**Small fixed-wing delivery aircraft**

**Who needs it and why**
- Clinics beyond good roads wait hours for blood and medicine. Our depots want an electric aircraft that flies out, drops a parcel and returns without landing there.

**Job**
- Parcel: 1.8 kg, in our padded box of 262 × 132 × 128 mm.
- Range: 70 km out and back, cruising at 90 km/h or more.
- Fastest flight: 125 km/h.

**Depot equipment it must fit**
- Catapult: reaches 113 km/h in 0.33 s. Its carriage pushes forward under the belly.
- Recovery: a wire up to 8 mm thick catches the aircraft in flight and brakes it with a mean 1,250 N.
- Both are rated for 22.5 kg at launch.
- Storage rack: wingspan up to 3.7 m, length up to 2.1 m.

**Safety**
- It flies home after losing one motor or one control-surface drive.
- After any worse failure, including loss of main power, the whole aircraft comes down at 7.5 m/s or less.

**Ground handling**
- Battery and wing are exchanged by hand, without tools.
- Parcels are loaded while the main battery is out, so no propeller can start.

**Environment**
- Rain, 0 to 40 °C, day and night.
- Red port light, green starboard light and a flashing anti-collision light.

**Volume and cost**
- 200 aircraft a year.
- At most $9,000 each for parts and assembly, with tooling spread over the first 400.

# The design

**What catapult, wire and air ask**

The catapult gives 31.4 m/s in 0.33 s, or 95 m/s². At 20.2 kg (18.4 plus the parcel) that is about 1,900 N under the belly. The wire pulls 1,250 N at the other end. These two loads shape the structure more than flight does.

The wing has about 0.72 m². At a lift coefficient of 1.4 it stalls near 18 m/s, well under launch speed, so it needs no flaps. At 35 m/s it can pull at most 3.8 g before it stalls.

For energy I assume a glide ratio of 12. Drag is then 198 / 12 = 16.5 N, and 16.5 × 28 / (0.7 × 0.85) = 780 W from the battery. The 140 km take 1.4 h and 1,090 Wh.

**Where two propellers can go**

One motor must bring the aircraft home. Motors on the wing would stand about 350 mm out to clear the pod, so a stopped one leaves 6 N·m of yaw. Each motor's 35 A peak would also have to cross the wing's quick joint. I put both motors in line on a pylon over the boom, where a stopped one leaves no yaw.

The propellers have a radius of 172 mm and the nacelle sits 279 mm above the boom's axis. That leaves about 30 mm over the pod.

Cruise on one motor needs 660 W at the shaft, or 0.8 N·m at 8,000 rpm. The direct-drive outrunner is rated at 1.2 N·m. Its shaft runs in two 688 bearings 60 mm apart.

**A frame for the pulls, foam for the shape**

A moulded carbon pod would carry everything in its skin, but needs hand lay-up 200 times a year. The cost aim rules it out. Flat 3 mm phenolic plates, routed with tabs and slots and bonded, carry the loads instead. Bead foam 12 mm thick gives the shape. Carbon sheet would be stiffer and much dearer, and the capture pull loads the side plates' rear end to less than 10 MPa.

The carriage pushes a 7.94 mm keel of 7075 aluminium. The push acts 45 mm below the floor, so it tips the keel with 1,900 × 0.045 = 86 N·m. The keel therefore reaches from the nose bulkhead to a tenon in the main bulkhead, and its ends bear about 385 N each.

The hook is 6.35 mm 7075 plate. Its neck over the throat is 10.5 mm deep and bears about 120 MPa nominal in bending and tension. A 6 mm pin passes the pull to the boom: 1,250 / (2 × 6 × 0.9) = 116 MPa in the tube's walls. Collars, bulkheads and gussets lead it into the side plates.

**Boom and tail**

The boom is 7075 tube, 31.75 × 0.9 mm, cheaper than carbon. With 100 N of tail lift 780 mm behind the rear collar it bears about 120 MPa. Using the full 2.1 m of length would add 200 mm to that arm and roughly double its sag, so I stop at 1.9 m.

A cross tail with doubled elevators and rudders needs four servos and three panels. A V-tail does it with four servos and two panels.

**A wing that comes off by hand**

A 3.7 m wing of equal area would have 12% more root moment and 11% less depth for the spar. I choose 3.3 m. The centre spar is a bought carbon tube, 20 × 20 × 1.5 mm. Lift of 90 N a side gives 56 N·m at the root rib for each g, so 88 MPa, and 334 MPa at 3.8 g. I expect its laminate to fail near 600 MPa. Of its plies, 60% run lengthwise for bending and 40% at 45° for twist.

Root ribs slide 24 mm aft onto two 8 mm pins, so the launch pushes the wing home. At capture the 2 kg wing pulls forward with about 140 N, which two sprung latches hold.

**Control drives**

Each wing has two ailerons and each tail panel two ruddervators, every one with its own servo. An aileron at 20° and 35 m/s needs about 750 Pa × 0.022 m² × 0.049 m × 0.24 = 0.2 N·m, with 0.24 as the assumed hinge-moment coefficient. The smaller ruddervators need no more. The servo gives 0.5 N·m rated and 1.06 peak, through equal arms on the wing and a slightly longer horn on the tail.

**Battery and parcel round the balance point**

The pack has 144 cells, 12 in series and 12 in parallel: 43.2 V and 1,296 Wh. It sits in the nose, ahead of the wing, and balances the tail and motors. The parcel's middle lies 11 mm from the centre of gravity, so dropping it shifts the balance by 1 mm.

The folded battery handle locks the pack to two studs. Two belly doors carry the parcel. Shut, each door's crank lies on a stop past dead centre, so its servo holds no load. Opening, the servo briefly brakes an estimated 0.65 N·m, above its rating but under its peak. A button works the doors on a backup battery, with the main pack out.

**Coming down without power**

A parachute thrown upward would pass the propellers, so it leaves through the belly. A spring ejects it when a servo on the backup battery swings a sear out of a pin's groove: 0.7 N·m dry, against 1.9 available. Two lugs take 900 N each when the canopy opens at 28 m/s. At 35 m/s that grows by (35 / 28)² to about 1,400 N, for which lugs, side plates and canopy have yet to be worked out. The aircraft hangs nose down and lands on 112 mm of solid foam.

**Processes for 200 a year**

There are 34 kinds of nylon part. At an assumed $10,000 a mould, tooling them would cost $850 per aircraft, so they are sintered from powder and need no draft. The ten bead-foam parts do need moulds.

The cell holders, 800 a year, and the battery case are injection moulded in flame-retardant PC-ABS, with 0.55° of draft. Keel, hook, ribs and door arms are laser-cut, and motor mounts, caps and shafts are turned. Cells, servos, propellers, spars, windings and connectors are bought.

**Cables**

Motor leads pass holes in the bulkheads and climb inside the pylon. Tail leads run in the boom. Wing leads lie in a groove behind the spar and end in one 25-pole plug. Its socket and the battery's plug float on rubber grommets, so both joints close unseen.

**Assembly and service**

The frame is bonded first, with its fittings, and gets the belly doors. Boom, tail and pylon follow, then cables and foam shells. Battery and wing are built as modules. Before a flight the parcel goes in first, then wing, battery and the magnet-held cap. A motor comes off as a unit: a key reaches its four screws through vents in the bell cap.

**Check against the brief**

- Parcel: met; the box has 3 mm clear at each end and side, and more above.
- Range and cruise: to be tested; 1,090 of 1,296 Wh rests on the assumed glide ratio.
- 125 km/h (35 m/s): to be tested. I estimate flutter near 42 m/s, the thinnest margin here. The balance margin at that speed is an estimated 9% of the chord.
- Launch mass: met, 20.2 of 22.5 kg.
- Span and length: met, 3.3 of 3.7 m and 1.9 of 2.1 m.
- Catapult: to be tested at the full 1,900 N.
- Wire: the throat takes 8 mm; peak pull above the mean is to be tested.
- One motor or one surface drive lost: to be tested in flight.
- Descent: the rate is met by the canopy's rating, 6.6 m/s at 21 kg against 7.5 allowed. Opening at 35 m/s isn't shown. Ejection and the nose's crushing are to be tested.
- Exchange without tools, and loading without the battery: met; cap, handle and latches open by hand, and the backup battery works the doors.
- Rain and 0 to 40 °C: rain is missed, 40 °C is to be tested. For 0 °C, whether the cold cells still give the range's 1,090 Wh has to be worked out. O-rings seal the nacelle at both motors, but cooling air carries rain through the motors, and nacelle, cap and door seams are open. So all circuit boards are to be coated and their sockets filled with silicone grease, which the model doesn't specify yet; the arming switch and the plugs of battery, wing and servos are sealed. The battery itself is still open to water. Closed tight, it could burst when a cell fails, so its seal needs a vent. How much gas a cell blows out, what pressure the lid holds and how the hot gas gets past the foam have to be worked out.
- Lights: all three are fitted; how far they show is to be tested. The nacelle and pod hide the upper strobe from a pilot below, so a second one lies in the belly, flush so that the capture wire can't catch on it. It sits 157 mm behind the parachute's hatch, where the belly has risen clear of the catapult's carriage and the bridle pulls away about 50 mm below. Dead ahead, the upper strobe's fin sinks behind the front motor about 10° under the horizon and the lower strobe shows only from about 12°, so between them neither shows. The fin must be made taller to close that gap, and that view is to be tested first.
- Cost: not costed; parts, assembly and tooling must be priced against the $9,000 before release. Phenolic plates, the aluminium boom and printed nylon serve it.
- Battery fire: a lid and cover of plain nylon would not be flame-rated like the case. Both are sintered from a flame-retardant nylon, to be bought with a V-0 rating at 2 mm, their wall thickness; it is more brittle, so the handle's pivots on the lid are to be tested.

**What comes next**

1. Work out the battery's seal and vent and draw them into the model that follows, which has neither yet. They hold up its release.
2. Then coat the circuit boards, fill their sockets with grease, take the propellers off, spray the aircraft with its battery live and its motors running, and lift the pack by the handle on its lid, loaded to twice its weight to allow for a jerk.

design.py (build123d, millimetres) builds the pieces and their assembly, and ends with product, the parts list, where each made piece names the folder of its shop programs. Its other words: bodies: what moves as one, the first standing still; joins: how the copies of a body hold; joints: a tree, each at 0 in the pose drawn; stops: copies that meet at the end of a range; loops: pins that close a linkage; followers: pushed along until they touch; springs: their two ends; cables: drawn only; order: each copy with the way it comes from, and how far; show: about six seconds of the product at work; stands: false if it is held, hung or bolted down; limbs: a latch, tab or flap that bends as part of its piece; yearly: how many are made in a year; spec: the ratings, loads, sizes and flows of such a product; drives: what moves each axis; tools: tool points with their payload; balances: it walks, flies, swims or balances. Part 1 of 5:

FILE: design.py
"""Fixed-wing delivery aircraft: foam pod on a laminate frame, snap-on wing, drop-in battery, two propellers in line, V-tail."""

import math
from bisect import bisect
from functools import cache
from itertools import accumulate

from build123d import *


# The nose is at x = 0 and the aircraft lies along -x; z = 0 is the boom's axis; +y is port.
FLY = 133  # height of the boom's axis over the tip of the launch keel, the lowest point
SIDES = {1: "Port", -1: "Starboard"}
# Balance: with parcel and cables the centre of gravity lies at x = -511. With the pod and the boom's bending, the neutral point is near -538 at 28 m/s and -530 at 35:
# 12% and 9% of the mean chord behind it.

# ---- Pod: x, half width, bottom, top, fullness, height of the widest line. Widths
POD = [(-1240, 26, 3, 9, 2.2, 6), (-1200, 36, -5, 21, 2.2, 7), (-1130, 54, -19, 38, 2.3, 8), (-1030, 80, -39, 60, 2.4, 11),
       (-900, 112, -66, 85, 2.5, 14), (-775, 138, -92, 107, 2.6, 17), (-650, 156, -111, 126, 2.7, 19), (-560, 163, -120, 133, 2.7, 20),
       (-470, 165, -123, 134, 2.7, 20), (-350, 161, -120, 132, 2.7, 18), (-270, 152, -111, 125, 2.7, 16), (-185, 136, -95, 111, 2.7, 13),
       (-100, 108, -73, 86, 2.6, 9), (-58, 85, -56, 68, 2.5, 7), (-26, 57, -38, 48, 2.3, 6), (-9, 33, -22, 30, 2.1, 5), (-2, 15, -8, 17, 2, 5), (0, 4, 1, 8, 2, 5)]
WALL, CRUSH_X = 12, -112  # foam; ahead of the frame the nose is solid under the cap, and takes the landing by parachute
SEAM_X, CAP_NOSE_Z = -343, 36  # the cap's rear edge; its joint runs down from the wing's seat to this height at the nose
WING_SEAM = [(-592, 90), (-592, 95), (-571, 126), (-571, 160)]  # the shell overhangs the wing's trailing edge
MAGNETS, MAGNET_D, MAGNET_H, MAGNET_BOSS = [(-100, 87), (-300, 130)], 8, 4, 15
CAP_LIP, LIP_T, LIP_DROP = [(-190, 111), (-215, 115.5), (-245, 119.5), (-270, 121.5)], 8, 8  # a lip inside each shell's rim: x and y of its outer face
CAP_TONGUE, FINGER_NOTCH = (-68, -58.3, -30, 30), (-245, -215, 123, 160)  # the tongue bears on the nose at capture; the notch is on the port side
BELLY_STROBE, BELLY_STROBE_X, BELLY_STROBE_SINK = (36, 20, 6), -965, 0.4  # behind the parachute's hatch; its face lies just inside the belly

PLATE, FRAME_Y = 3, 80  # thickness; inner face of the side plates
OUTER_Y = FRAME_Y + PLATE
TAB_PLAY, RELIEF_D = 0.1, 2.8  # round a tab; the cutter's relief at its root
SIDE_OUTLINE = [(-113, -44, 4), (-113, 40, 8), (-200, 58, 20), (-322, 58, 4), (-336, 88, 4), (-592, 88, 6), (-680, 78, 30), (-926, 40, 6),
                (-926, -16, 6), (-770, -58, 30), (-690, -76, 20), (-300, -76, 30), (-215, -72, 30), (-150, -57, 20)]
SIDE_WINDOWS = [(-210, -140, -38, 30), (-322, -262, -45, 12), (-510, -425, -50, 28), (-612, -524, -50, 28), (-520, -450, 52, 68),
                (-655, -597, 52, 68), (-800, -695, -26, 42), (-902, -835, 10, 30)]
# Bulkheads: rear face, the tabs' heights, and the port half of the outline
BULKHEADS = {"nose": (-121, [(-25, 15)], [(55, -65), (80, -42), (80, 40), (55, 62)]),
             "main": (-342, [(-55, -25), (5, 30)], [(60, -84), (80, -74), (80, 55)]),
             "wing": (-583, [(54, 78)], [(80, 45), (80, 87)]),
             "bay": (-676, [(-55, -25), (5, 30)], [(50, -88), (80, -74), (80, 77), (45, 98)]),
             "front boom": (-818, [(-20, 30)], [(45, -58), (80, -42), (80, 55), (45, 72)]),
             "rear boom": (-920, [(-5, 28)], [(35, -42), (80, -15), (80, 39), (35, 60)])}
FLOOR_Z, FLOOR_TABS = -62, [(-325, -295), (-270, -240)]  # top of the battery's floor
FLOOR = [(-121, 55), (-200, 80), (-339, 80)]
DECK_Z, DECK_TABS = 45, [(-440, -400), (-550, -510), (-650, -610)]  # top of the avionics deck
GUSSET_Z, GUSSET_TAB, GUSSET_Y = -1.5, (-890, -845), (20, 60)  # they lead the hook's pull from the boom's collars into the side plates
CABLE_HOLES = {"bay": (64, 60, 22), "front boom": (48, 30, 24), "rear boom": (48, 22, 24)}  # y, z, diameter
ROD_X, ROD_Z, ROD_D, ROD_THREAD = (-385, -545), 66, 8, 11  # the two pins that carry the wing
KEEL_T, KEEL_SCREWS, KEEL_THREAD, KEEL_SINK, KEEL_HOLE = 7.94, (-165, -220, -275, -325), 8.2, 9, 4.2
KEEL_TOP, TENON_H = FLOOR_Z - PLATE, 7  # its nose bears under the nose bulkhead, its tenon in the main bulkhead
KEEL = [(-117, KEEL_TOP), (-117, -71, 2), (-150, -77, 20), (-216, -84, 10), (-242, -133, 2), (-254, -133, 1), (-253, -119, 2), (-261, -119, 1), (-261, -90, 10), (-339, -79, 3),
        (-339, KEEL_TOP - TENON_H), (-345, KEEL_TOP - TENON_H, 1), (-345, KEEL_TOP, 1)]
LATCH_W, LATCH_REACH, LATCH_SCREWS = 16, 84, (5, 15)  # the wing's latches: root to the tooth's face
LATCH_TOOTH, LATCH_BOLT, LATCH_GUIDE = 9.5, 12, 0.25  # the tooth is a bolt: its depth, its length, and its play each way in the side plate's notch, which places it and backs it
LATCH_UNDERCUT = 0.6  # its face leans over the rib, so that the wing's pull draws it in
LATCH_PLAY, LATCH_HOLE = 0.7, 3.7  # the wing goes so far past the tooth before its slots bottom, so that any rib lets it snap in; the wide holes let the arm follow its tooth
GROMMET_D, GROMMET_WAIST, GROMMET_H, GROMMET_LIP, GROMMET_PITCH, FLOAT = 11, 8, 6, 1.5, 44, 1.2  # both blind-mate connectors float on two grommets

# ---- Bay doors. The parcel is laid in with the pod belly up in its cradle, before wing and battery go on: a button opens and shuts them on the backup battery. Beyond their seams
BUTTON, BUTTON_D, BUTTON_L = (-470, 165, 20), 12, 20  # in the port shell
DOOR_X = (-670, -374)
HINGE_Y, HINGE_Z, DOOR_R = 102, -73, 40  # the door's edge is an arc about the hinge
DOOR_EDGE = [(DOOR_X[1], 82.5), (-470, 86, 800), (-560, 82, 800), (DOOR_X[0], 70.5)]  # where it has thinned to 3
DOOR_ARMS, ARM_T, NECK_W = (-662, -382), 4.76, 7  # goosenecks
ARM_EYE, ARM_BOLT, ARM_PEG = 4.03, 3.2, 4.1  # their holes: reamed for the hinge pin; for the link's pivot; for the spring's peg
DOOR_FLOOR, BACKING_T, BACKING_Y, ARM_FOOT = -94, 2, (1, 58), (24, 3.5)  # the foot's inner end and its depth in the foam
LEVER_R, LEVER_ANGLE, NECK_ANGLE, PEG_R = 14, 135, 100, 20
BRACKET_L, BRACKET_T, BRACKET_TOP, BRACKET_SCREWS = 30, 10, -41, (-70, -46)
BRACKET_BOSS, BRACKET_HOLE, BRACKET_ROOM = 9, 6.5, 1  # round the hinge pin; for the link's pivot and its key to pass; clear of the shell
PIN_L, ARM_PLAY = 40, 0.5  # the hinge pins; between a spigot and its arm
DOOR_SERVO, CRANK_SHUT, CRANK_TRAVEL = (91, -2), -4.8, 101  # with the door shut, the crank lies on its stop, past dead centre
SPRING_WIRE, SPRING_R, SPRING_PITCH, SPRING_TURNS, SPRING_LEG, SPRING_PRELOAD = 1, 5, 1.15, 7, 24, 30  # with the door open, the wire bears under half its tensile strength
PARCEL, PARCEL_R = (262, 132, 128), 8
BUMPER, BUMPER_Z = (46, 17, 25), -62  # they take the parcel's push at launch and capture
LINER_T, LINER_SHEET, LINER_LOW, LINER_DRAFT = 0.9, 2, -30, 3  # it hangs under the deck and guides the parcel
LINER_PLAY, LINER_R = 3, 5  # room for a box that bulges or has square corners

# ---- Battery: 12 groups in series, 12 cells 18650 in each
PACK_X, PACK_L, PACK_W, PACK_TOP, PACK_WALL, DRAFT = -230, 217.2, 145.6, 74, 2, 0.55
CELL_D, CELL_L, CELL_PITCH, COLUMNS, ROWS = 18.4, 65, 19.8, 12, 6
COLUMN_PITCH = CELL_PITCH * math.sin(math.radians(60))
HOLDER_L, HOLDER_H, HOLDER_R, HOLDER_T, HOLDER_SET = 210, 130, 4.5, 8, 0.5  # how far a holder stands back from the cells' ends
PACK_Z = FLOOR_Z + PACK_WALL + HOLDER_H / 2
BAR_T, BAR_H, BAR_EDGE, BRIDGE_T, PAD_T = 0.3, 122, 5, 3.04, 3
SENSE_TAB, POWER_TAB, LINK_TAB = (5, 73), (20, 92), (20, 79)  # width, top
BARRIER, DIVIDER_T = (26, 94.5), 3  # the divider's tongue stands between the two poles and carries their tabs
LINK_H, LINK_BOLTS = 8.4, (-5, 5)  # the bolted joint between the two bricks
BRICK_Y = BRIDGE_T / 2 + BAR_T + CELL_L / 2
RAIL_X, RAIL_Y, RAIL_W, LID_SCREW_Y = (-170, -219, -241, -328), 79, 10, 75.5
GUIDE_T, GUIDE_Z = 2.6, (30, -10)  # ribs under the lid's screws: full height down to the first level, run out at the second
RIB_ROOT, CASE_GATE_Y = 0.6, 26  # the radius where ribs and bosses leave the wall; the gate's vestige stands in a window of the battery's floor
KEY_Y, KEY_H, KEY_SLOT = 30, 6, 8  # a rib on the front wall: turned round, the pack stops on the main bulkhead, 25 too high
LID_TOP, LID_WINDOW = PACK_TOP + 2, (-330, -301, -54, 22)
ATTIC_X, ATTIC_Y, ATTIC_TOP, ATTIC_LUGS, ATTIC_LUG_Y, ATTIC_LUG_Z = -220, 58, 97, (-252, -330), 62.5, 82  # the cover over the board
PLUG, PLUG_PINS, LEAD_Z = (-298, 95), 8, 88  # blind-mate power connector; height of the leads under the cover
SHELF_Z, SWITCH_X, SHELF_SCREWS = 52, -261, [(PLUG[0] + way * GROMMET_PITCH / 2, 30) for way in (-1, 1)]
PACK_BOARD, PACK_BOARD_Z = (-262, 72, 104), 79  # centre x, length, width
PACK_BOARD_SCREWS, PROBE, PROBE_COLUMN, PROBE_Y = (-238, -272), (8, 4, 20), 10, -11
PACK_BOARD_POSTS = [(-294, y) for y in (-31, 0, 31)]  # they bear the board where its terminals are screwed
PATCH, PATCH_X, PATCH_LEAD_Y = (25, 25, 12), -197, 6  # the satellite antenna
# The handle folds forward under the cap; its two hooks then lie round studs on the side plates and lock the pack down
HANDLE_PIVOT, HANDLE_PIN, HANDLE_Y, HANDLE_T, HANDLE_H, HANDLE_SWING = (PACK_X, 80.5), (5, 20), OUTER_Y + 0.6, 7, 9, 154
HANDLE_BEND, HANDLE_GRIP = (-213, -209), [(-174, 47), (-158, 52)]  # inner and outer edge
STUD_R, STUD_D, STUD_L, HOOK_WALL, HOOK_ANGLES = 32.5, 8, 8, 7, (-66, -108)
DETENT_R, DETENT_T, DETENT_D, DETENT_RISE, DETENT_ANGLES = 27.5, 1.8, 2.4, 0.6, (-88, -94.2, -118)  # a leaf in each hook: free end, bump, root

# ---- Avionics: centre x, length, width
POWER_BOARD, FLIGHT_BOARD, BOARD_T, BOARD_INSET, SPACER_H = (-466, 132, 110), (-627, 76, 104), 1.6, 5, 5
BOARD_Z, BOARD_R = DECK_Z + SPACER_H, 3
WING_PLUG_Z = 80

# ---- Parachute. It leaves by the belly, so that bag and bridle pass under the boom, away from propellers, pylon and tail.
# The ejector's own z runs toward its mouth; it is fitted turned over about this height
CHUTE_TURN_Z = 7.5
EJECTOR = Pos(0, 0, 2 * CHUTE_TURN_Z) * Rot(180, 0, 0)
CHUTE_X, CHUTE_D, CHUTE_WALL, CHUTE_FLOOR, CHUTE_TOP = -735, 110, 1.6, -44, 94
CHUTE_SCREWS = [(y, z) for y in (-25, 25) for z in (-70, 35)]  # in the bay bulkhead
EJECTOR_D, EJECTOR_WIRE, EJECTOR_FITTED, EJECTOR_FREE, EJECTOR_COILS = 42, 2.5, 38, 141, 8  # 83 N cocked, 22 N at the stop
BRIDLE_EYE, BRIDLE_BOLTS, BRIDLE_LUG_T, BRIDLE_LUG_R, BRIDLE_HOLE = (-804, -56), [(-762, -46), (-790, -41)], 4.76, 8, 6  # a lug under each side plate
BRIDLE_D, BRIDLE_Z, BRIDLE_NOTCH = 2.5, 85, 135  # the legs enter the tube by open notches, so many degrees each side of its front
CHUTE_VENTS, CHUTE_VENT_R, CHUTE_VENT_D = 6, 37, 24  # they let the air in behind the piston
SEAL_R, SEAL_W, SEAL_T, SEAL_Z = 51.3, 3, 3, 89.5  # the hatch's foam ring, which the tube squeezes by 30%
PISTON_Z, PISTON_R, STROKE, STOP_Z = CHUTE_FLOOR + 3 + EJECTOR_FITTED, CHUTE_D / 2 - CHUTE_WALL - 0.4, 76, -35
SEAR = (CHUTE_X + 5.6, 9.8, CHUTE_FLOOR - 2.05)  # it is drawn with 0.25 N m when greased, 0.7 when dry; at the backup battery's 5.6 V its servo gives 1.9
RELEASE_X, RELEASE_Y, RELEASE_T, RELEASE_FLANGE = (-30, 10), (6, 32), 20, (11, 13.5)  # low-profile servo of standard size: its shaft lies along y, the arm in y = 0
RELEASE_LUGS, RELEASE_PITCH = (14, -34), 10
RELEASE_HOLES = [(x, s * RELEASE_PITCH / 2) for x in RELEASE_LUGS for s in SIDES]
SEAR_PIN_D, SEAR_PIN_HEAD, SEAR_GROOVE_D, SEAR_PIN_END = 8, (11, 2), 4, -51.5

BOOM_D, BOOM_WALL, BOOM_X = 31.75, 0.9, (-1864, -811)
BOOM_SEAT = BOOM_D + 0.15  # glue line
COLLAR_D, COLLAR_L, COLLAR_FLANGE, COLLAR_T, COLLAR_PCD = 37, 26, 56, 4, 47
COLLAR_PIN, FOOT_PIN_X, BOOM_PIN = 18, -1045, (3, 36)  # spring pins set the boom in the rear collar and the pylon's foot on the boom
HOOK_T, HOOK_PIN_X, HOOK_PIN_D = 6.35, -1846, 6
THROAT = [(-1889, -2.5, 4), (-1883.3, 3.2, 4)]  # round, for a wire of up to 8
HOOK_RISE = [(-1866, 7, 4), (-1876, 12, 4)]  # inside the plug the shank rises to its full depth, ahead of the throat
HOOK = [(-1834, -7, 2), (-1834, 7, 2), *HOOK_RISE, (-1889, 12, 4), (-1900, 8, 4), (-1900, -1, 4), (-1873, -28, 2.5), (-1868, -23.5, 2.5), *THROAT, (-1873.1, -7, 3)]

# ---- Wing: y, leading edge, trailing edge, thickness, thickness of the trailing edge
WING_ROOT, WING_TIP, WING_Z = (160, -345, -589, 31, 3.2), (1650, -391, -575, 18.5, 2.2), 90
UPPER = [(0, 0.3), (0.0125, 0.465), (0.05, 0.675), (0.1, 0.82), (0.2, 0.965), (0.3, 1), (0.4, 0.965), (0.5, 0.885), (0.6, 0.765), (0.7, 0.61), (0.8, 0.43), (0.9, 0.23), (1, 0)]
LOWER = [(0, 0.3), (0.0125, 0.15), (0.05, 0.05), (0.13, 0)]  # flat from there on
TIP_Y, LENS_X, SKIN_T, SKIN_Y, SKIN_REAR = 1636, -452, 2, (110, 1620), -520
SPAR, OUTER_SPAR = (-420, 20, 1.5, 700), (14, 1, 550, 1500)  # x, side, wall, reach; side, wall, from, to. Lengthwise plies take the bending, those at 45 degrees the twist
TORSION_TUBE = (701, 1401)  # bonded along the outer spar; all its plies lie at 45 degrees, against the ailerons' twist
GROOVE_X, GROOVE_H = (-451, -444), 7  # cable way
ROOF, BAY_PITCH, BAY_RIB = 4.5, 112, 8  # lightening pockets
AILERON_HINGE, AILERON_NOSE, AILERON_RANGE = (-533, 95), 5, 20
AILERON_LUGS, AILERON_HORNS = (720, 1177), (950, 1400)
MIDDLE_LUGS, AILERON_GAP = tuple(y + 20 for y in AILERON_HORNS), 2.5  # a lug by its horn locates each aileron, and its ends are free to grow
WING_SERVO_X, PITOT = -468, (-463, 1520)
RIB_Y, RIB_T, WING_SLIDE = 75, 4.76, 24
RIB = [(-367, 56, 5), (-367, 106, 5), (-400, 117, 20), (-470, 117, 20), (-555, 100, 4), (-555, 56, 4), (-527, 56, 5), (-520, 84, 8), (-402, 84, 5), (-395, 56, 4)]

# ---- Tail, in the plane of a panel: distance from the boom's axis, leading edge, trailing edge, thickness, trailing edge's thickness
TAIL_ROOT, TAIL_TIP, TAIL_ANGLE = (32, -1622, -1824, 23, 2.2), (584, -1704, -1789, 12, 2), 29  # the tips stand 283 high; angle and span follow from the balance
FOIL = [(0, 0), (0.0125, 0.315), (0.05, 0.59), (0.1, 0.78), (0.2, 0.955), (0.3, 1), (0.4, 0.965), (0.5, 0.875), (0.6, 0.75), (0.7, 0.595), (0.8, 0.42), (0.9, 0.22), (1, 0)]
TAIL_CAP, RUDDER_HINGE, RUDDER_NOSE, RUDDER_RANGE, RUDDER_GAP = 533, -1764, 3.6, 25, 0.8
RUDDER_LUGS, RUDDER_HORNS = (TAIL_ROOT[0], 277), ((86, 5.5), (298, 3.5))  # each servo's place along and above the panel's middle
TAIL_SERVO_X, TAIL_SPAR_X, TAIL_SPAR_T, TAIL_SPAR_END = -1718, -1696, 4, 410
SADDLE_R, SADDLE_BOLTS, SADDLE_BOLT_Z, SADDLE_SEAT, TAIL_CABLE_X, TAIL_CABLE_D = 18.2, (-1648, -1730), 5, 17.8, -1701, 9
SADDLE_POCKETS, SADDLE_WALL = [(-1641, -1627), (-1685, -1655), (-1723, -1710), (-1759, -1737), (-1800, -1769)], 1.8  # in its stubs, open toward the panels
LUG_T, LUG_H, LUG_L, LUG_PLAY, WIRE_D, FLAP_WALL = 3, 6, 26, 0.3, 2, 0.9

# ---- Thin wing servo, 30 x 10 x 35: its shaft lies along y, the arm in y = 0
SERVO_X, SERVO_Y, SERVO_T, SERVO_LUGS, SERVO_LUG_Y = (-22.5, 7.5), (4, 39), 10, (11, -26), 21
SERVO_PLUG, SERVO_PLUG_Y = (6, 6, 3.6), 33  # half of it lies in the case's socket
SERVO_PLUG_AT = (SERVO_X[1], SERVO_PLUG_Y, -SERVO_PLUG[2] / 2)
LONG_ARM, SHORT_ARM, ARM_W, ROD_END = 30, 20, 4, 3.8
SLEEVE_D = 4  # the doors' links turn on sleeves, which their screws clamp
TRAY_X, TRAY_Y, TRAY_WALL = (-30.5, 15.5), (-11, 41), 1.2

# ---- Pylon: z, half thickness, trailing edge, leading edge, fullness in front and behind, thickest place. Thickness
PYLON = [(24, 16, -1160, -1028, (2.2, 3.4), -1100), (57, 15.5, -1161, -1047, (2.2, 3.2), -1103), (70, 15, -1161, -1064, (2.2, 3), -1108),
         (89, 14, -1162, -1077, (2.1, 2.5), -1113), (116, 13, -1165, -1087, (2, 2), -1117), (148, 12, -1170, -1099, (2, 1.8), -1125),
         (186, 12, -1175, -1104, (2, 1.8), -1130), (217, 12, -1180, -1099, (2, 1.8), -1129), (234, 12.5, -1184, -1083, (2.1, 2), -1124),
         (250, 13, -1188, -1062, (2.3, 2.3), -1118), (264, 13, -1190, -1046, (2.3, 2.3), -1114)]
PYLON_WALL, PYLON_SEAT = 2.2, [(-1020, 59), (-1180, 25)]
PYLON_SEAM = [(-1040, 268), (-1144, 216), (-1200, 216)]  # lower edge of the nacelle's covers
FOOT_SCREWS, FOOT_SEAT = [(-1091, 53), (-1117, 51), (-1133, 49), (-1149, 47)], 12.5
PYLON_LINE, LINE_W, LINE_DEPTH = [(-1141, 214), (-1132, 157), (-1119, 93), (-1105, 80), (-1094, 57), (-1083, 43)], 0.8, 0.5
SKIRT_SCREW, SKIRT_SEAT = (-1139, 240), 13.4
FOOT_RING, FOOT_R, TONGUE_Y = (-1112, -1030), 19, 7  # behind the ring the pod is too thin, and the foot goes on as a saddle
TONGUE = [(-1084, 10), (-1084, 58, 2), (-1120, 76, 2), (-1154, 76, 2), (-1154, 10)]
PYLON_SCREWS, DUCT_HOLES = (12, -44), (-18, 0)  # from the nacelle's middle

# ---- Nacelle, about its own middle
NACELLE, NACELLE_R, NACELLE_L, COVER_WALL = (-1091, 0, 279), 26, 129, 1.4
CORE_L, CORE_W, CORE_H, CORE_END, CORE_RAIL = 120, 22.2, 42, 8, 6  # the frame inside it
COVER_SCREWS, COVER_SEAT, COVER_THREAD, COVER_HOLE = [(31, -18), (-35, -18), (41, 18)], 16.5, 7.5, 3.4  # the hole: ISO 273 medium
CORE_R, DUCT_D, LAMP_D, KEY_HOLE, BOLT_HOLE = 3.5, 12.5, 5, 8, 4.5
SINK_L, SINK_H, SINK_R, SINK_BASE, SINK_FINS, SINK_FIN, SINK_THREAD = 74, 29, 7, 19.5, 6, 1.8, 5
SINK_FLANGE_T, SINK_FLANGE_H = 1.5, 31.8  # the cover clamps it to the frame
SINK_POCKET = (8, 2.5)  # across and deep, behind each of the controller's supply posts
ESC_L, ESC_H, ESC_HOLES, ESC_PAD = 102, 28, [(-22.5, 0), (6, 0)], 0.5
BEACON, BEACON_W = [(-42, 21), (-42, 49, 2), (22, 49, 40), (63, 27), (63, 21)], 13
STROBE, LAMP_X = (36, 9, 16), -18
FLANGE_SEAL, SEAL_GROOVE, SEAL_LIP = (45, 2), (61, 63.6), 0.9  # an O-ring round each motor's flange, which the covers squeeze by 20%

# ---- Outrunner motor, along its own z from the end of the nacelle's frame. Inside
SHAFT_D, BEARING_D, BEARING_W, BEARING_GRIP, JOURNAL_PLAY = 8, 16, 5, 0.01, 0.01  # bearing 688: pressed into an M7 seat; the g6 journal slides in
PILOT_D, FLANGE_D, FLANGE_T, TUBE_D, TUBE_END, TUBE_BORE, SHOULDER_D = 19, 46, 4, 20, 57, 14, 21
MOUNT_SCREWS = [(x, y) for x in (-4.8, 4.8) for y in (-17.9, 17.9)]  # under four of the stator's slots: a key reaches them through the cap's vents
MOUNT_THREAD, PHASE_HOLE = 7.5, (16.5, 9)
PHASE_LEAD, PHASE_LANES = 2.6, [(0.9, -1.6), (-1.85, 0), (0.9, 1.6)]  # the three leads in that hole's seal
STACK, STATOR_D, RING_D, SLOTS, POLES = (27, 52), 43, 51, 12, 14
BELL, BELL_D, BELL_ROOT, BELL_RIBS, BELL_SEAT = (7, 65.5), 58, 55, 30, 49.6
CAP_Z, CAP_FACE, CAP_BOSS, PROP_Z, PROP_HUB = 62.5, 68, 22, 80, 12
VENT_R, VENT_D, VENTS, CROSS_PIN_Z, DRIVE_PIN_R = 18, 8, 6, 72, 7.5
SHAFT, CLIP_T, THREAD_Z, TIP_THREAD = (-10, 105), 0.7, 91, 8
MOUNT_SINK, MOUNT_HOLE, PIN_D = 6.8, 3.2, 3
SPINNER = [(26, 68), (25.4, 78), (23.6, 88), (19.8, 99), (13, 110), (4.5, 120)]  # radius, z
SPINNER_GROOVE, GROOVE_DEPTH, SPINNER_FOOT = (20.3, 23.5), 2.2, (21.8, 23.35, 2)  # its foot stands in the cap's groove, whose rim holds it against the spin
BLADES, PROP_PITCH, BLADE_POSE = 4, 280, 24
# Radius, chord, thickness, rake, and how far every second blade stands behind its neighbours
BLADE = [(10, 13, 6, 2, 2), (24, 15, 5.5, 3.5, 7), (42, 23, 4.6, 4, 11), (62, 28, 3.8, 3.5, 13), (100, 26, 2.8, 1, 14), (140, 19, 1.9, -2.5, 14), (163, 12, 1.3, -4.7, 14), (172, 5, 0.9, -5.5, 14)]


# ================================================================ features

def outline(points):
    """A face from corners (x, y) or (x, y, radius)."""
    path = []
    for a, p, b in zip([points[-1], *points], points, [*points[1:], points[0]]):
        here = Vector(*p[:2])
        if len(p) == 2:
            path.append([here])
            continue
        u, v = (Vector(*a[:2]) - here).normalized(), (Vector(*b[:2]) - here).normalized()
        half = math.radians(u.get_angle(v)) / 2
        back = p[2] / math.tan(half)
        path.append([here + u * back, here + (u + v).normalized() * (p[2] / math.sin(half) - p[2]), here + v * back])
    edges = []
    for corner, following in zip(path, [*path[1:], path[0]]):
        if len(corner) == 3:
            edges.append(Edge.make_three_point_arc(*corner))
        if (following[0] - corner[-1]).length > 1e-6:
            edges.append(Edge.make_line(corner[-1], following[0]))
    face = Face(Wire(edges))
    return face if face.normal_at().Z > 0 else -face


def oblong(u0, u1, v0, v1, r=0):
    return [(u, v, r) if r else (u, v) for u, v in ((u0, v0), (u1, v0), (u1, v1), (u0, v1))]


def both_halves(half):
    return [*half, *((-p[0], *p[1:]) for p in reversed(half))]


def plan(points, z0, z1):
    return Solid.extrude(Plane.XY.offset(z0) * outline(points), (0, 0, z1 - z0))


def side(points, y0, y1):
    return Solid.extrude(Plane.XZ.offset(-y0) * outline(points), (0, y1 - y0, 0))


def across(points, x0, x1):
    return Solid.extrude(Plane.YZ.offset(x0) * outline(points), (x1 - x0, 0, 0))


def block(x0, x1, y0, y1, z0, z1):
    return Solid.make_box(abs(x1 - x0), abs(y1 - y0), abs(z1 - z0), Plane((min(x0, x1), min(y0, y1), min(z0, z1))))


def peg(p, q, d):
    return Solid.make_cylinder(d / 2, (Vector(q) - Vector(p)).length, Plane(p, z_dir=Vector(q) - Vector(p)))


def along_x(y, z, x0, x1, d):
    return peg((x0, y, z), (x1, y, z), d)


def along_y(x, z, y0, y1, d):
    return peg((x, y0, z), (x, y1, z), d)


def along_z(x, y, z0, z1, d):
    return peg((x, y, z0), (x, y, z1), d)


def turned(profile):
    """A solid of revolution about z from corners (radius, z)."""
    return Solid.revolve(Plane.XZ * outline(profile), 360, Axis.Z)


def countersink(x, y, top, head, hole, depth):
    return Pos(x, y, top) * turned([(0, 1), (head / 2, 1), (head / 2, 0), (hole / 2, (hole - head) / 2), (hole / 2, -depth), (0, -depth)])


def tapped(p, way, d, depth, core):
    """A blind tapped hole: the thread at its major diameter, then the drill's end."""
    deep = depth + 2.5 * (d - core)
    return Plane(p, z_dir=way) * turned([(0, 0), (d / 2, 0), (d / 2, depth), (core / 2, depth), (core / 2, deep), (0, deep + 0.3 * core)])


def fuse(*solids):
    add(list(solids))


def cut(*solids):
    add(list(solids), mode=Mode.SUBTRACT)


def keep(solid):
    add(solid, mode=Mode.INTERSECT)


def mirrored(piece):
    with BuildPart() as part:
        add(piece.mirror(Plane.XZ))
    return part.part


def polar(r, degrees, centre=(0, 0)):
    return centre[0] + r * math.cos(math.radians(degrees)), centre[1] + r * math.sin(math.radians(degrees))


def between(table, u):
    """The row of a table at u, its first column, on straight lines between its rows."""
    k = min(max(bisect([row[0] for row in table], u) - 1, 0), len(table) - 2)
    a, b = table[k], table[k + 1]
    return [p + (q - p) * (u - a[0]) / (b[0] - a[0]) for p, q in zip(a, b)]


def section(x, y0, y1, z0, z1, fullness, mid):
    """The outline across x: y0 to y1 wide at height mid, z0 to z1 high. Fullness above and below: 2 is an ellipse, 6 nearly square."""
    y, half, edges = (y0 + y1) / 2, (y1 - y0) / 2, []
    for high, power in zip((z1 - mid, z0 - mid), fullness):
        turns = [k * math.pi / 400 for k in range(401)]
        rise = [abs(math.sin(t)) ** (2 / power) if 0 < k < 400 else 0 for k, t in enumerate(turns)]
        fine = [Vector(x, y + half * math.copysign(abs(math.cos(t)) ** (2 / power), math.cos(t)), mid + high * r) for t, r in zip(turns, rise)]
        run = [0, *accumulate((b - a).length for a, b in zip(fine, fine[1:]))]
        spots = [(bisect(run, s := run[-1] * k / 12) - 1, s) for k in range(1, 12)]
        points = [fine[0], *(fine[i] + (fine[i + 1] - fine[i]) * ((s - run[i]) / (run[i + 1] - run[i])) for i, s in spots), fine[-1]]
        ways = [Vector(0, 0, way * high).normalized() * (run[-1] / 12) for way in (1, -1)]
        edges.append(Edge.make_spline(points, ways, parameters=list(range(13)), scale=False))
    return Wire(edges)


def even(rows, count):
    """Rows at even steps, on curves that pass through the given ones and never overshoot them."""
    steps = [math.hypot(b[0] - a[0], max(abs(v - u) for u, v in zip(a[1:4], b[1:4]))) for a, b in zip(rows, rows[1:])]
    rates = [[(v - u) / h for u, v in zip(a, b)] for a, b, h in zip(rows, rows[1:], steps)]
    slopes = [rates[0], *([2 * p * q / (p + q) if p * q > 0 else 0 for p, q in zip(a, b)] for a, b in zip(rates, rates[1:])), rates[-1]]
    out = []
    for i in range(count):
        s, k = i * sum(steps) / (count - 1), 0
        while k < len(steps) - 1 and s > steps[k]:
            s, k = s - steps[k], k + 1
        t, h = s / steps[k], steps[k]
        out.append([(1 + 2 * t) * (1 - t) ** 2 * a + t * (1 - t) ** 2 * h * p + t * t * (3 - 2 * t) * b + t * t * (t - 1) * h * q
                    for a, b, p, q in zip(rows[k], rows[k + 1], slopes[k], slopes[k + 1])])
    return out


def body(rows, wall=0.0, count=24, at=Plane.XY):
    """A smooth solid along x through rows (x, half width, z0, z1, fullness, widest line); with wall, the room inside it."""
    rows = [(*r[:4], *(r[4] if isinstance(r[4], tuple) else (r[4], r[4])), r[5]) for r in rows]
    near = [(rows[max(k - 1, 0)], rows[min(k + 1, len(rows) - 1)]) for k in range(len(rows))]
    rows = [(r[0], *(r[i] + way * wall * math.hypot(1, (b[i] - a[i]) / (b[0] - a[0])) for i, way in ((1, -1), (2, 1), (3, -1))), *r[4:]) for r, (a, b) in zip(rows, near)]
    return Solid.make_loft([at * section(x, -half, half, z0, z1, (above, below), mid) for x, half, z0, z1, above, below, mid in even(rows, count)])


def curve(points, start, end=None):
    """A spline of an aerofoil, spaced by the root of the chord, that leaves its nose along start."""
    spots, steps = [p for p, _ in points], [math.sqrt(share) for _, share in points]
    last = (Vector(spots[-1]) - Vector(spots[-2])) / (steps[-1] - steps[-2])
    return Edge.make_spline(spots, [Vector(start), Vector(last.X, 0, 0) if end else last], parameters=steps, scale=False)


# ================================================================ pod

@cache
def pod():
    return body(POD, count=44)


@cache
def pod_room():
    return body(POD[3:-3], WALL, count=30)


def cap_z(x):
    return CAP_NOSE_Z + (WING_Z - CAP_NOSE_Z) * x / SEAM_X


CAP_WAY = Vector(WING_Z - CAP_NOSE_Z, 0, -SEAM_X).normalized()
MAGNET_SPOTS = [Vector(x, s * y, cap_z(x)) for x, y in MAGNETS for s in SIDES]
PACK_FRONT, PACK_REAR = PACK_X + PACK_L / 2, PACK_X - PACK_L / 2
BELLY_WAY = Vector(POD[4][2] - POD[3][2], 0, POD[3][0] - POD[4][0]).normalized()  # square out of the belly at its strobe
BELLY_SEAT = Plane(Vector(BELLY_STROBE_X, 0, between(POD, BELLY_STROBE_X)[2]) - BELLY_WAY * (BELLY_STROBE[2] + BELLY_STROBE_SINK),
                   x_dir=Vector(0, 1, 0).cross(BELLY_WAY), z_dir=BELLY_WAY).location


def strobe_pocket():
    """For the belly's strobe and its lead."""
    length, width, height = BELLY_STROBE
    return [BELLY_SEAT * block(-length / 2 - 0.2, length / 2 + 0.2, -width / 2 - 0.2, width / 2 + 0.2, 0, height + 5), BELLY_SEAT * along_z(0, 0, -8, 1, 3)]


BAY_X, PYLON_SEAT_X, CHUTE_HOLE = (DOOR_X[0] - 1, DOOR_X[1] + 1), (-1161.5, -1036), CHUTE_D + 2


def top_seats():
    """The seats of cap and wing."""
    return side([(5, cap_z(5)), (SEAM_X, WING_Z), *WING_SEAM, (5, 160)], -5, 200)


def pylon_seat_line():
    return [(x, between(PYLON_SEAT[::-1], x)[1]) for x in PYLON_SEAT_X]


def pylon_seat():
    return side([*pylon_seat_line(), *((x, 90) for x in PYLON_SEAT_X[::-1])], -5, 60)


def bracket_room():
    """For the body and the spigot of the bracket behind the door"""
    r = BRACKET_BOSS / 2 + BRACKET_ROOM
    return [across(oblong(60, HINGE_Y + r, HINGE_Z - r, top, r), BRACKET_X[2] - length / 2 - BRACKET_ROOM, BRACKET_X[0])
            for top, length in ((BRACKET_TOP + BRACKET_ROOM, BRACKET_T), (HINGE_Z + r, BRACKET_L))]


def shell_hollows():
    """What is taken out of the port shell besides its room; all of it draws toward the middle."""
    nose_x, _, nose = BULKHEADS["nose"]
    bay = block(*BAY_X, -5, HINGE_Y, -140, HINGE_Z) - along_x(HINGE_Y, HINGE_Z, -700, -350, 2 * DOOR_R - 1)
    return [top_seats(),
            along_z(CHUTE_X, 0, -150, -45, CHUTE_HOLE), along_y(*BRIDLE_EYE, -5, FRAME_Y + 1, 2 * BRIDLE_LUG_R + 3),
            along_x(0, 0, -1250, -1020, BOOM_SEAT),
            along_x(0, 0, FOOT_RING[0] - 1, -1020, 2 * FOOT_R + 1),
            along_x(0, 0, TONGUE[-1][0] - 1, -1020, 2 * FOOT_R + 1) & block(-1200, -1000, -30, 30, -0.5, 30),
            block(-1155, -1020, -5, TONGUE_Y + 0.5, 0, 46),
            block(-1155, -1052, -5, TONGUE_Y + 0.5, 40, 70),
            pylon_seat(), bay, block(*BAY_X, -5, 74, -140, HINGE_Z),
            block(DOOR_ARMS[0] - 11, DOOR_ARMS[0] + 8, 60, 97, -88.5, -60),  # room for the door's lever
            *bracket_room(), *strobe_pocket(),
            side([(CRUSH_X, -45), (CRUSH_X, 70), (-300, 70), (-300, -77), (-215, -73), (-150, -58)], -5, OUTER_Y),  # the frame's front end
            side([(PACK_FRONT + 1, FLOOR_Z - 1, 3), (PACK_FRONT + 1, 70), (-260, 70), (-260, FLOOR_Z - 1)], -5, PACK_W / 2 + 1),
            across(both_halves([(y + 1, z + math.copysign(1, z)) for y, z in nose]), nose_x - 1, nose_x + PLATE + 1),
            plan([(x, y + 1) for x, y in FLOOR] + [(FLOOR[-1][0], -5), (FLOOR[0][0], -5)], FLOOR_Z - PLATE - 2.5, FLOOR_Z + 1),
            side([(-116, -60), (-116, -72), (-150, -78), (-215, -85), (-241, -136), (-262, -136), (-262, -60)], -5, KEEL_T / 2 + 0.3)]


def shell_room():
    """The room in the pod, less the solid nose, the pads that bear on the frame and the magnets' bosses."""
    r = MAGNET_BOSS / 2
    nose = over_joint(-200, -LIP_DROP - 1) & block(CRUSH_X, 0, -200, 200, -200, 200)
    return pod_room().cut(nose, *(block(x0, x1, OUTER_Y, 200, z0, z1) for x0, x1, z0, z1 in ((-880, -815, -45, 65), (-700, -684, -70, 40))),
                          *(block(x - r - 1, x + r, y - r, 200, cap_z(x) - 10, cap_z(x) + 5) for x, y in MAGNETS))


def magnet_pockets(way):
    r = MAGNET_D / 2 + 0.1
    return [Plane(p, z_dir=CAP_WAY * way) * turned([(0, -1), (r, -1), (r, MAGNET_H), (0, MAGNET_H + 0.6 * r)]) for p in MAGNET_SPOTS]


@cache
def half_shell():
    """As it leaves the port mould."""
    with BuildPart() as part:
        add(pod())
        keep(block(-1300, 10, 0, 200, -200, 200))
        cut(shell_room())
        for hollow in shell_hollows():
            cut(hollow)
        cut(*magnet_pockets(-1))
    return part.part


BUTTON_DEPTH = WALL + 4


def make_port_shell():
    x, y, z = BUTTON
    with BuildPart() as part:
        add(half_shell())
        cut(along_y(x, z, y - BUTTON_DEPTH, y + 1, BUTTON_D))
    return part.part


def make_starboard_shell():
    return mirrored(half_shell())


def over_joint(low, high):
    """What lies between two heights over the cap's joint."""
    return side([(x, cap_z(x) + z) for x, z in ((5, low), (SEAM_X + 0.5, low), (SEAM_X + 0.5, high), (5, high))], -200, 200)


def cap_lips(out=0):
    """The tongue and both lips in plan, as tall prisms; out: so much wider toward the wall."""
    lip = [*((x, y + out) for x, y in CAP_LIP), *((x, y - LIP_T) for x, y in CAP_LIP[::-1])]
    return [plan(oblong(CAP_TONGUE[0], CAP_TONGUE[1] + out, *CAP_TONGUE[2:]), 0, 150), *(plan([(x, s * y) for x, y in lip], 0, 150) for s in SIDES)]


def cap_room():
    return pod_room().cut(*(along_z(p.X, p.Y, p.Z - 5, 150, MAGNET_BOSS) for p in MAGNET_SPOTS), *cap_lips(WALL))


def cap_hollows():
    """Room for the battery, its key and its handle; the finger's notch; the magnets' seats."""
    nose_x, wide = BULKHEADS["nose"][0], HANDLE_Y + HANDLE_T + 1
    handle = [(HANDLE_PIVOT[0] - 10, wide), (HANDLE_BEND[1] + 1, wide), (HANDLE_GRIP[1][0] + 1, HANDLE_GRIP[1][1] + 1)]
    return [side([(PACK_FRONT + 1, 20), (PACK_FRONT + 1, LID_TOP + 0.5, 6), (-260, LID_TOP + 0.5), (-260, 20)], -PACK_W / 2 - 1, PACK_W / 2 + 1),
            block(RAIL_X[0] + RAIL_W, -260, -RAIL_Y - 1, RAIL_Y + 1, 20, LID_TOP + 3.5),
            block(PACK_FRONT, PACK_FRONT + KEY_H + 1, KEY_Y - KEY_SLOT / 2, KEY_Y + KEY_SLOT / 2, 20, PACK_TOP + 1),
            plan([*handle, *((x, -y) for x, y in handle[::-1])], 20, LID_TOP + HANDLE_H + 1),
            block(nose_x - 1, nose_x + PLATE + 1, -68, 68, 20, 63), plan(oblong(*FINGER_NOTCH, 8), 0, 150) & over_joint(-1, 8), *magnet_pockets(1)]


def make_battery_cap():
    with BuildPart() as part:
        add(pod())
        keep(over_joint(0, 130))
        cut(cap_room())
        fuse(*(lip & over_joint(-LIP_DROP, 0) for lip in cap_lips()))
        for hollow in cap_hollows():
            cut(hollow)
    return part.part


# ================================================================ frame

def slot(u0, u1, v0, v1):
    """A routed slot for a tab, with round ends beyond it."""
    r = PLATE / 2 + TAB_PLAY
    return outline(oblong(u0 - r, u1 + r, v0 - TAB_PLAY, v1 + TAB_PLAY, r) if u1 - u0 > v1 - v0 else oblong(u0 - TAB_PLAY, u1 + TAB_PLAY, v0 - r, v1 + r, r))


def discs(spots, d, mode=Mode.SUBTRACT):
    add([Face(Wire.make_circle(d / 2, Plane((*p, 0)))) for p in spots], mode=mode)


def board_screws(board):
    x, length, width = board
    return [(x + a * (length / 2 - BOARD_INSET), b * (width / 2 - BOARD_INSET)) for a in (1, -1) for b in (1, -1)]


BRACKET_OFF = ARM_T / 2 + ARM_PLAY + BRACKET_L / 2
BRACKET_X = (DOOR_ARMS[0] + BRACKET_OFF, DOOR_ARMS[1] - BRACKET_OFF, DOOR_ARMS[0] - BRACKET_OFF)  # the rear arm takes the link's pull, and turns between two brackets
DOOR_SERVO_X = DOOR_ARMS[0] - ARM_T / 2 + ARM_W / 2
DOOR_SERVO_SCREWS = [(DOOR_SERVO_X + SERVO_LUG_Y, DOOR_SERVO[1] - x) for x in SERVO_LUGS]
CRANK_STOP = (DOOR_SERVO_X + 1, DOOR_SERVO[1] + SHORT_ARM)
WING_LATCH, STUD = (RIB[0][0] - LATCH_REACH, 79), polar(STUD_R, -90, HANDLE_PIVOT)  # x, z
LATCH_HOLES = [(WING_LATCH[0] + u, WING_LATCH[1]) for u in LATCH_SCREWS]
BRACKET_HOLES = [(x, z) for x in BRACKET_X for z in BRACKET_SCREWS]

def make_side_plate():
    """Lies flat: its x and y are the aircraft's x and z."""
    with BuildPart() as part:
        with BuildSketch():
            add(outline(SIDE_OUTLINE))
            cut(*(outline(oblong(*w, 7)) for w in SIDE_WINDOWS))
            cut(*(outline(oblong(x - a, x + b, -90, -22, 3)) for x, (a, b) in zip(DOOR_ARMS, ((4.5, 8), (8, 4.5)))))  # the goosenecks and their pegs swing through
            bolt = WING_LATCH[0] + LATCH_REACH
            cut(outline(oblong(bolt - LATCH_GUIDE, bolt + LATCH_BOLT + LATCH_GUIDE, WING_LATCH[1] - LATCH_W / 2 - 2, 100, 1.5)))  # the wing latch's tooth
            cut(*(slot(x, x + PLATE, *tab) for x, tabs, _ in BULKHEADS.values() for tab in tabs))
            cut(*(slot(*tab, z - PLATE, z) for z, tabs in ((FLOOR_Z, FLOOR_TABS), (DECK_Z, DECK_TABS), (GUSSET_Z + PLATE, [GUSSET_TAB])) for tab in tabs))
            discs([*((x, ROD_Z) for x in ROD_X), STUD, *BRIDLE_BOLTS], 4.2)
            discs([*BRACKET_HOLES, *SHELF_SCREWS, CRANK_STOP], 3.2)
            discs(LATCH_HOLES, LATCH_HOLE)
            discs(DOOR_SERVO_SCREWS, 2.2)
        extrude(amount=PLATE)
    return part.part


def tabs(spans):
    """Tabs into both side plates, on a plate whose own x runs across the aircraft."""
    fuse(*(outline(oblong(-OUTER_Y, OUTER_Y, *span)) for span in spans))
    discs([(s * FRAME_Y, v + way * RELIEF_D / 2) for s in SIDES for span in spans for v, way in zip(span, (-1, 1))], RELIEF_D)


def bulkhead(name, windows=(), holes=()):
    """Lies flat: its x and y are the aircraft's y and z."""
    _, spans, half = BULKHEADS[name]
    with BuildPart() as part:
        with BuildSketch():
            add(outline(both_halves(half)))
            tabs(spans)
            for window in windows:
                cut(outline(oblong(*window)))
            if name in CABLE_HOLES:
                y, z, d = CABLE_HOLES[name]
                discs([(y, z), (-y, z)], d)
            for spots, d in holes:
                discs(spots, d)
        extrude(amount=PLATE)
    return part.part


COLLAR_HOLES = [polar(COLLAR_PCD / 2, 45 + 90 * k) for k in range(4)]
SOCKET_SCREWS = [(s * GROMMET_PITCH / 2, WING_PLUG_Z) for s in SIDES]


def make_nose_bulkhead():
    return bulkhead("nose", [(-55, -8, -38, 36, 12), (8, 55, -38, 14, 12), (KEY_Y - KEY_SLOT / 2, KEY_Y + KEY_SLOT / 2, GUIDE_Z[0] - 4, 80, 3)])


def make_main_bulkhead():
    r = TENON_H / 2 + TAB_PLAY
    return bulkhead("main", [(-60, -10, -45, 25, 12), (10, 60, -45, 25, 12), (-KEEL_T / 2 - r, KEEL_T / 2 + r, KEEL_TOP - TENON_H - TAB_PLAY, KEEL_TOP + TAB_PLAY, r)])


def make_wing_bulkhead():
    return bulkhead("wing", [(-15 - FLOAT, 15 + FLOAT, WING_PLUG_Z - 8, 100, 1.5), (-68, -28, 53, 72, 7), (28, 68, 53, 72, 7)], [(SOCKET_SCREWS, 3.2)])


def make_bay_bulkhead():
    return bulkhead("bay", [(-66, -36, -60, 25, 10), (36, 66, -60, 25, 10)], [(CHUTE_SCREWS, 3.2)])


def make_front_boom_bulkhead():
    return bulkhead("front boom", holes=[([(0, 0)], COLLAR_D + 0.1), (COLLAR_HOLES, 3.2), ([(-50, -18), (50, -18)], 28)])


def make_rear_boom_bulkhead():
    return bulkhead("rear boom", holes=[([(0, 0)], COLLAR_D + 0.1), (COLLAR_HOLES, 3.2)])


def make_boom_gusset():
    """Lies flat: its x and y are the aircraft's y and -x. Turned over, it is the starboard one."""
    front, rear, (far, near) = -BULKHEADS["front boom"][0], -BULKHEADS["rear boom"][0] - PLATE, (-x for x in GUSSET_TAB)
    with BuildPart() as part:
        with BuildSketch():
            add(outline([(GUSSET_Y[0], front), (FRAME_Y, front), (FRAME_Y, near), (OUTER_Y, near), (OUTER_Y, far), (FRAME_Y, far), (FRAME_Y, rear), (GUSSET_Y[1], rear), (GUSSET_Y[0], front + 20, 10)]))
            discs([(FRAME_Y, near - RELIEF_D / 2), (FRAME_Y, far + RELIEF_D / 2)], RELIEF_D)
        extrude(amount=PLATE)
    return part.part


def make_battery_floor():
    """Lies flat: its x and y are the aircraft's y and -x."""
    with BuildPart() as part:
        with BuildSketch():
            add(outline(both_halves([(y, -x) for x, y in FLOOR])))
            tabs([(-b, -a) for a, b in FLOOR_TABS])
            cut(*(outline(oblong(u0, u0 + 40, 212, 322, 10)) for u0 in (-60, 20)))
        extrude(amount=PLATE)
        cut(*(countersink(0, -x, PLATE, KEEL_SINK, KEEL_HOLE, 4) for x in KEEL_SCREWS))
    return part.part


def make_deck():
    """Lies flat: its x and y are the aircraft's y and -x."""
    with BuildPart() as part:
        with BuildSketch():
            add(outline(oblong(-FRAME_Y, FRAME_Y, -BULKHEADS["main"][0], -BULKHEADS["bay"][0] - PLATE)))
            tabs([(-b, -a) for a, b in DECK_TABS])
            cut(outline(oblong(-38, 38, 415, 517, 10)), outline(oblong(-35, 35, 602, 652, 10)))
            discs([(y, -x) for board in (POWER_BOARD, FLIGHT_BOARD) for x, y in board_screws(board)], 3.2)
        extrude(amount=PLATE)
    return part.part


def make_launch_keel():
    """Lies flat: its x and y are the aircraft's x and z. The catapult's carriage pushes on the step behind the lug."""
    with BuildPart() as part:
        with BuildSketch():
            add(outline(KEEL))
        extrude(amount=KEEL_T)
        cut(*(tapped((x, KEEL_TOP, KEEL_T / 2), (0, -1, 0), 4, KEEL_THREAD, 3.3) for x in KEEL_SCREWS))
    return part.part


ROD_BAR, ROD_CHAMFER = 7.938, 0.4  # bright bar, as drawn


def make_wing_pin():
    r, length, c = ROD_BAR / 2, 2 * FRAME_Y, ROD_CHAMFER
    with BuildPart() as part:
        add(turned([(0, 0), (r - c, 0), (r, c), (r, length - c), (r - c, length), (0, length)]))
        cut(tapped((0, 0, 0), (0, 0, 1), 4, ROD_THREAD, 3.3), tapped((0, 0, length), (0, 0, -1), 4, ROD_THREAD, 3.3))
    return part.part


def make_latch():
    """A spring arm on the side plate's outer face, z = 0. Its tooth shoots through the plate and across the whole front of the wing's rib, which pushes it aside by its flanks.
    The wing's pull only shears it against the plate. A thumb frees it by the tab."""
    half, reach = LATCH_W / 2, LATCH_REACH
    with BuildPart() as part:
        add(side([(0, 0), (0, 8, 2), (20, 8, 2), (24, 5, 3), (reach + 15, 4.5, 6), (reach + 25, 12), (reach + 27.5, 9), (reach + 15, 0)], -half, half))
        add(Solid.make_loft([Plane.XY.offset(-deep) * outline(oblong(reach + back, reach + long, -wide, wide)).outer_wire() for deep, back, long, wide in
                             ((0, 0, LATCH_BOLT, half), (PLATE, LATCH_UNDERCUT, LATCH_BOLT, half), (LATCH_TOOTH, 0, 4, half + PLATE - LATCH_TOOTH))], ruled=True))
        cut(*(along_z(u, 0, 0, 8, 2.4) for u in LATCH_SCREWS))
    return part.part


def make_socket_shelf():
    """Carries the battery's plug and the arming switch on the port side plate."""
    x0, x1 = SHELF_SCREWS[0][0] - 6, SWITCH_X + 10
    with BuildPart() as part:
        add(plan([(x0, OUTER_Y), (x1, OUTER_Y), (x1, 106, 5), (x0, 106, 5)], SHELF_Z - 3, SHELF_Z))
        fuse(*(across([(OUTER_Y, z - 6), (OUTER_Y + 8, z - 6), (104, SHELF_Z - 3), (OUTER_Y, SHELF_Z - 3)], x - 4, x + 4) for x, z in SHELF_SCREWS))
        cut(block(PLUG[0] - 15 - FLOAT, PLUG[0] + 15 + FLOAT, PLUG[1] - 6 - FLOAT, PLUG[1] + 6 + FLOAT, 30, 60), along_z(SWITCH_X, PLUG[1], 40, 60, 6.2))
        cut(*(along_y(x, z, OUTER_Y, OUTER_Y + 8, 2.4) for x, z in SHELF_SCREWS), *(along_z(x, PLUG[1], SHELF_Z - 12, SHELF_Z, 2.4) for x, _ in SHELF_SCREWS))
    return part.part


def collar_profiles():
    """Radius and z of the outside and of the bore, each from the sleeve's end."""
    bore, r, flange = BOOM_SEAT / 2, COLLAR_D / 2, COLLAR_FLANGE / 2
    return [(r - 0.5, COLLAR_L), (r, COLLAR_L - 0.5), (r, COLLAR_T), (flange, COLLAR_T), (flange, 0)], [(bore + 0.5, COLLAR_L), (bore, COLLAR_L - 0.5), (bore, 0)]


def make_boom_collar():
    outside, bore = collar_profiles()
    with BuildPart() as part:
        add(turned(outside + bore[::-1]))
        with PolarLocations(COLLAR_PCD / 2, 4, 45):
            Hole(1.5)
        cut(along_x(0, COLLAR_PIN, -COLLAR_D, COLLAR_D, BOOM_PIN[0]))  # in the front collar it lets the glue in
    return part.part


BOOM_PINS = (FOOT_PIN_X, BULKHEADS["rear boom"][0] + PLATE + COLLAR_T - COLLAR_PIN)


def make_boom():
    with BuildPart() as part:
        add(along_x(0, 0, *BOOM_X, BOOM_D))
        cut(along_x(0, 0, *BOOM_X, BOOM_D - 2 * BOOM_WALL))
        cut(along_y(HOOK_PIN_X, 0, -20, 20, HOOK_PIN_D), along_z(TAIL_CABLE_X, 0, 0, 20, TAIL_CABLE_D), *(along_y(x, SADDLE_BOLT_Z, -20, 20, 3.2) for x in SADDLE_BOLTS))
        cut(*(along_y(x, 0, -20, 20, BOOM_PIN[0]) for x in BOOM_PINS))
    return part.part


def make_hook():
    """Lies flat: its x and y are the aircraft's x and z."""
    with BuildPart() as part:
        with BuildSketch():
            add(outline(HOOK))
            discs([(HOOK_PIN_X, 0)], HOOK_PIN_D)
        extrude(amount=HOOK_T)
    return part.part


def make_hook_plug():
    """Closes the boom and steadies the hook; its underside runs parallel to the tine and leads the wire into the throat."""
    r, bore, end, (x, z, _), half = BOOM_D / 2, BOOM_D / 2 - BOOM_WALL - 0.15, BOOM_X[0], THROAT[1], HOOK_T / 2 + 0.15
    with BuildPart() as part:
        add(Plane((end, 0, 0), z_dir=(-1, 0, 0)) * turned([(0, -40), (bore - 1, -40), (bore, -39), (bore, 0), (r, 0), (r, 21, 16), (7, 31, 4), (0, 31)]))
        cut(side([(end, z + x - end), (x, z), (end - 40, z), (end - 40, -20), (end, -20)], -20, 20))
        cut(side([(HOOK[0][0] + 0.3, -7.2), (HOOK[0][0] + 0.3, 7.2), *((u + 0.5, v + 0.2) for u, v, _ in HOOK_RISE), (-1888, 12.2), (-1888, 20), (-1905, 20), (-1905, -7.2)], -half, half))
        cut(along_y(HOOK_PIN_X, 0, -20, 20, HOOK_PIN_D + 0.2))
    return part.part


# ================================================================ bay doors

HINGE = (HINGE_Y, HINGE_Z)
DOOR_PIN = polar(LEVER_R, LEVER_ANGLE, HINGE)
CRANK_PIN = polar(SHORT_ARM, 90 - CRANK_SHUT, DOOR_SERVO)


DOOR_TOP, SPRING_PEG = DOOR_FLOOR - BACKING_T, polar(PEG_R, NECK_ANGLE, HINGE)


ARM_HOLES = [(HINGE, ARM_EYE), (DOOR_PIN, ARM_BOLT), (SPRING_PEG, ARM_PEG)]


def make_door_arm():
    """A gooseneck: up from the hinge, round the shell's lip, and under the door's backing. Its lever takes the link or the spring's peg. Lies flat: its x and y are the aircraft's y and z."""
    outer, foot = DOOR_R + NECK_W + 0.5, DOOR_TOP - ARM_FOOT[1]
    with BuildPart() as part:
        with BuildSketch():
            discs([HINGE], 2 * outer, Mode.ADD)
            keep(outline([HINGE, *(polar(80, a, HINGE) for a in (NECK_ANGLE - 3, 140, 180, 212))]))
            add(outline([(ARM_FOOT[0], foot), (ARM_FOOT[0], DOOR_TOP), (BACKING_Y[1] + 0.5, DOOR_TOP), (BACKING_Y[1] + 0.5, -90), (69, -90), (69, foot)]))
            discs([HINGE], 2 * DOOR_R + 1)
            add(outline([polar(4, NECK_ANGLE + 90, HINGE), polar(4, NECK_ANGLE - 90, HINGE), polar(DOOR_R + 4, NECK_ANGLE - 5, HINGE), polar(DOOR_R + 4, NECK_ANGLE + 6, HINGE)]))
            add(outline([polar(3, NECK_ANGLE + 90, HINGE), HINGE, polar(PEG_R + 2, NECK_ANGLE, HINGE), polar(LEVER_R + 3, LEVER_ANGLE, HINGE)]))
            for p, d in ARM_HOLES:
                discs([p], d + 5, Mode.ADD)
            for p, d in ARM_HOLES:
                discs([p], d)
        extrude(amount=ARM_T)
    return part.part


def door_hollows():
    """The arc that clears the shell's lip, and the seats of the arms."""
    return [along_x(*HINGE, -720, -330, 2 * DOOR_R + 1), *(block(x - ARM_T / 2 - 0.1, x + ARM_T / 2 + 0.1, ARM_FOOT[0] - 0.1, HINGE_Y, DOOR_TOP - ARM_FOOT[1], -80) for x in DOOR_ARMS)]


def door_blank():
    return plan([(DOOR_X[0], 0.6), (DOOR_X[1], 0.6), *DOOR_EDGE], -140, DOOR_TOP)


@cache
def make_port_door():
    with BuildPart() as part:
        add(pod())
        keep(door_blank())
        for hollow in door_hollows():
            cut(hollow)
    return part.part


def make_door_backing():
    """Lies flat, about its middle; the parcel rests on it."""
    return flat_pad((DOOR_X[0] - DOOR_X[1]) / 2 + 1, (DOOR_X[1] - DOOR_X[0]) / 2 - 1, BACKING_Y[1] - BACKING_Y[0], BACKING_T)


def make_starboard_door():
    return mirrored(make_port_door())


def make_parcel_bumper():
    """Lengthwise in front of the parcel, crosswise behind it."""
    return flat_pad(-BUMPER[0] / 2, BUMPER[0] / 2, *BUMPER[1:])


def make_door_bracket():
    """On the port side plate; its spigots space the door and carry the spring."""
    with BuildPart() as part:
        add(across([(OUTER_Y, -76), (HINGE_Y - 3, HINGE_Z - 3.4), (HINGE_Y + 3, HINGE_Z + 3.3), (OUTER_Y + 9, BRACKET_TOP, 3), (OUTER_Y, BRACKET_TOP)], -BRACKET_T / 2, BRACKET_T / 2))
        fuse(along_x(*HINGE, -BRACKET_T / 2, BRACKET_T / 2, BRACKET_BOSS), along_x(*HINGE, -BRACKET_L / 2, BRACKET_L / 2, 7))
        cut(along_x(*HINGE, -20, 20, 4.1), along_x(*DOOR_PIN, -20, 20, BRACKET_HOLE), *(along_y(0, z, OUTER_Y, OUTER_Y + 8, 2.4) for z in BRACKET_SCREWS))
    return part.part


LINER_X, LINER_TOP, LINER_HOLE_D = sum(DOOR_ARMS) / 2, DECK_Z - PLATE - 0.1, 10  # a glue line under the deck
LINER_HOLES = [p for board in (POWER_BOARD, FLIGHT_BOARD) for p in board_screws(board) if abs(p[0] - LINER_X) < PARCEL[0] / 2]  # round the boards' nuts


def liner_form(grow, low):
    """The room in the liner, grown by its wall."""
    def rim(z):
        out = LINER_PLAY + grow + (DOOR_FLOOR + PARCEL[2] - z) * math.tan(math.radians(LINER_DRAFT))
        return Pos(LINER_X, 0, z) * outline(oblong(-PARCEL[0] / 2 - out, PARCEL[0] / 2 + out, -PARCEL[1] / 2 - out, PARCEL[1] / 2 + out, LINER_R + out - LINER_PLAY)).outer_wire()
    form = Solid.make_loft([rim(low), rim(LINER_TOP - LINER_T + grow)], ruled=True)
    return form.fillet(LINER_R - 1 + grow, form.faces().sort_by(Axis.Z)[-1].edges())
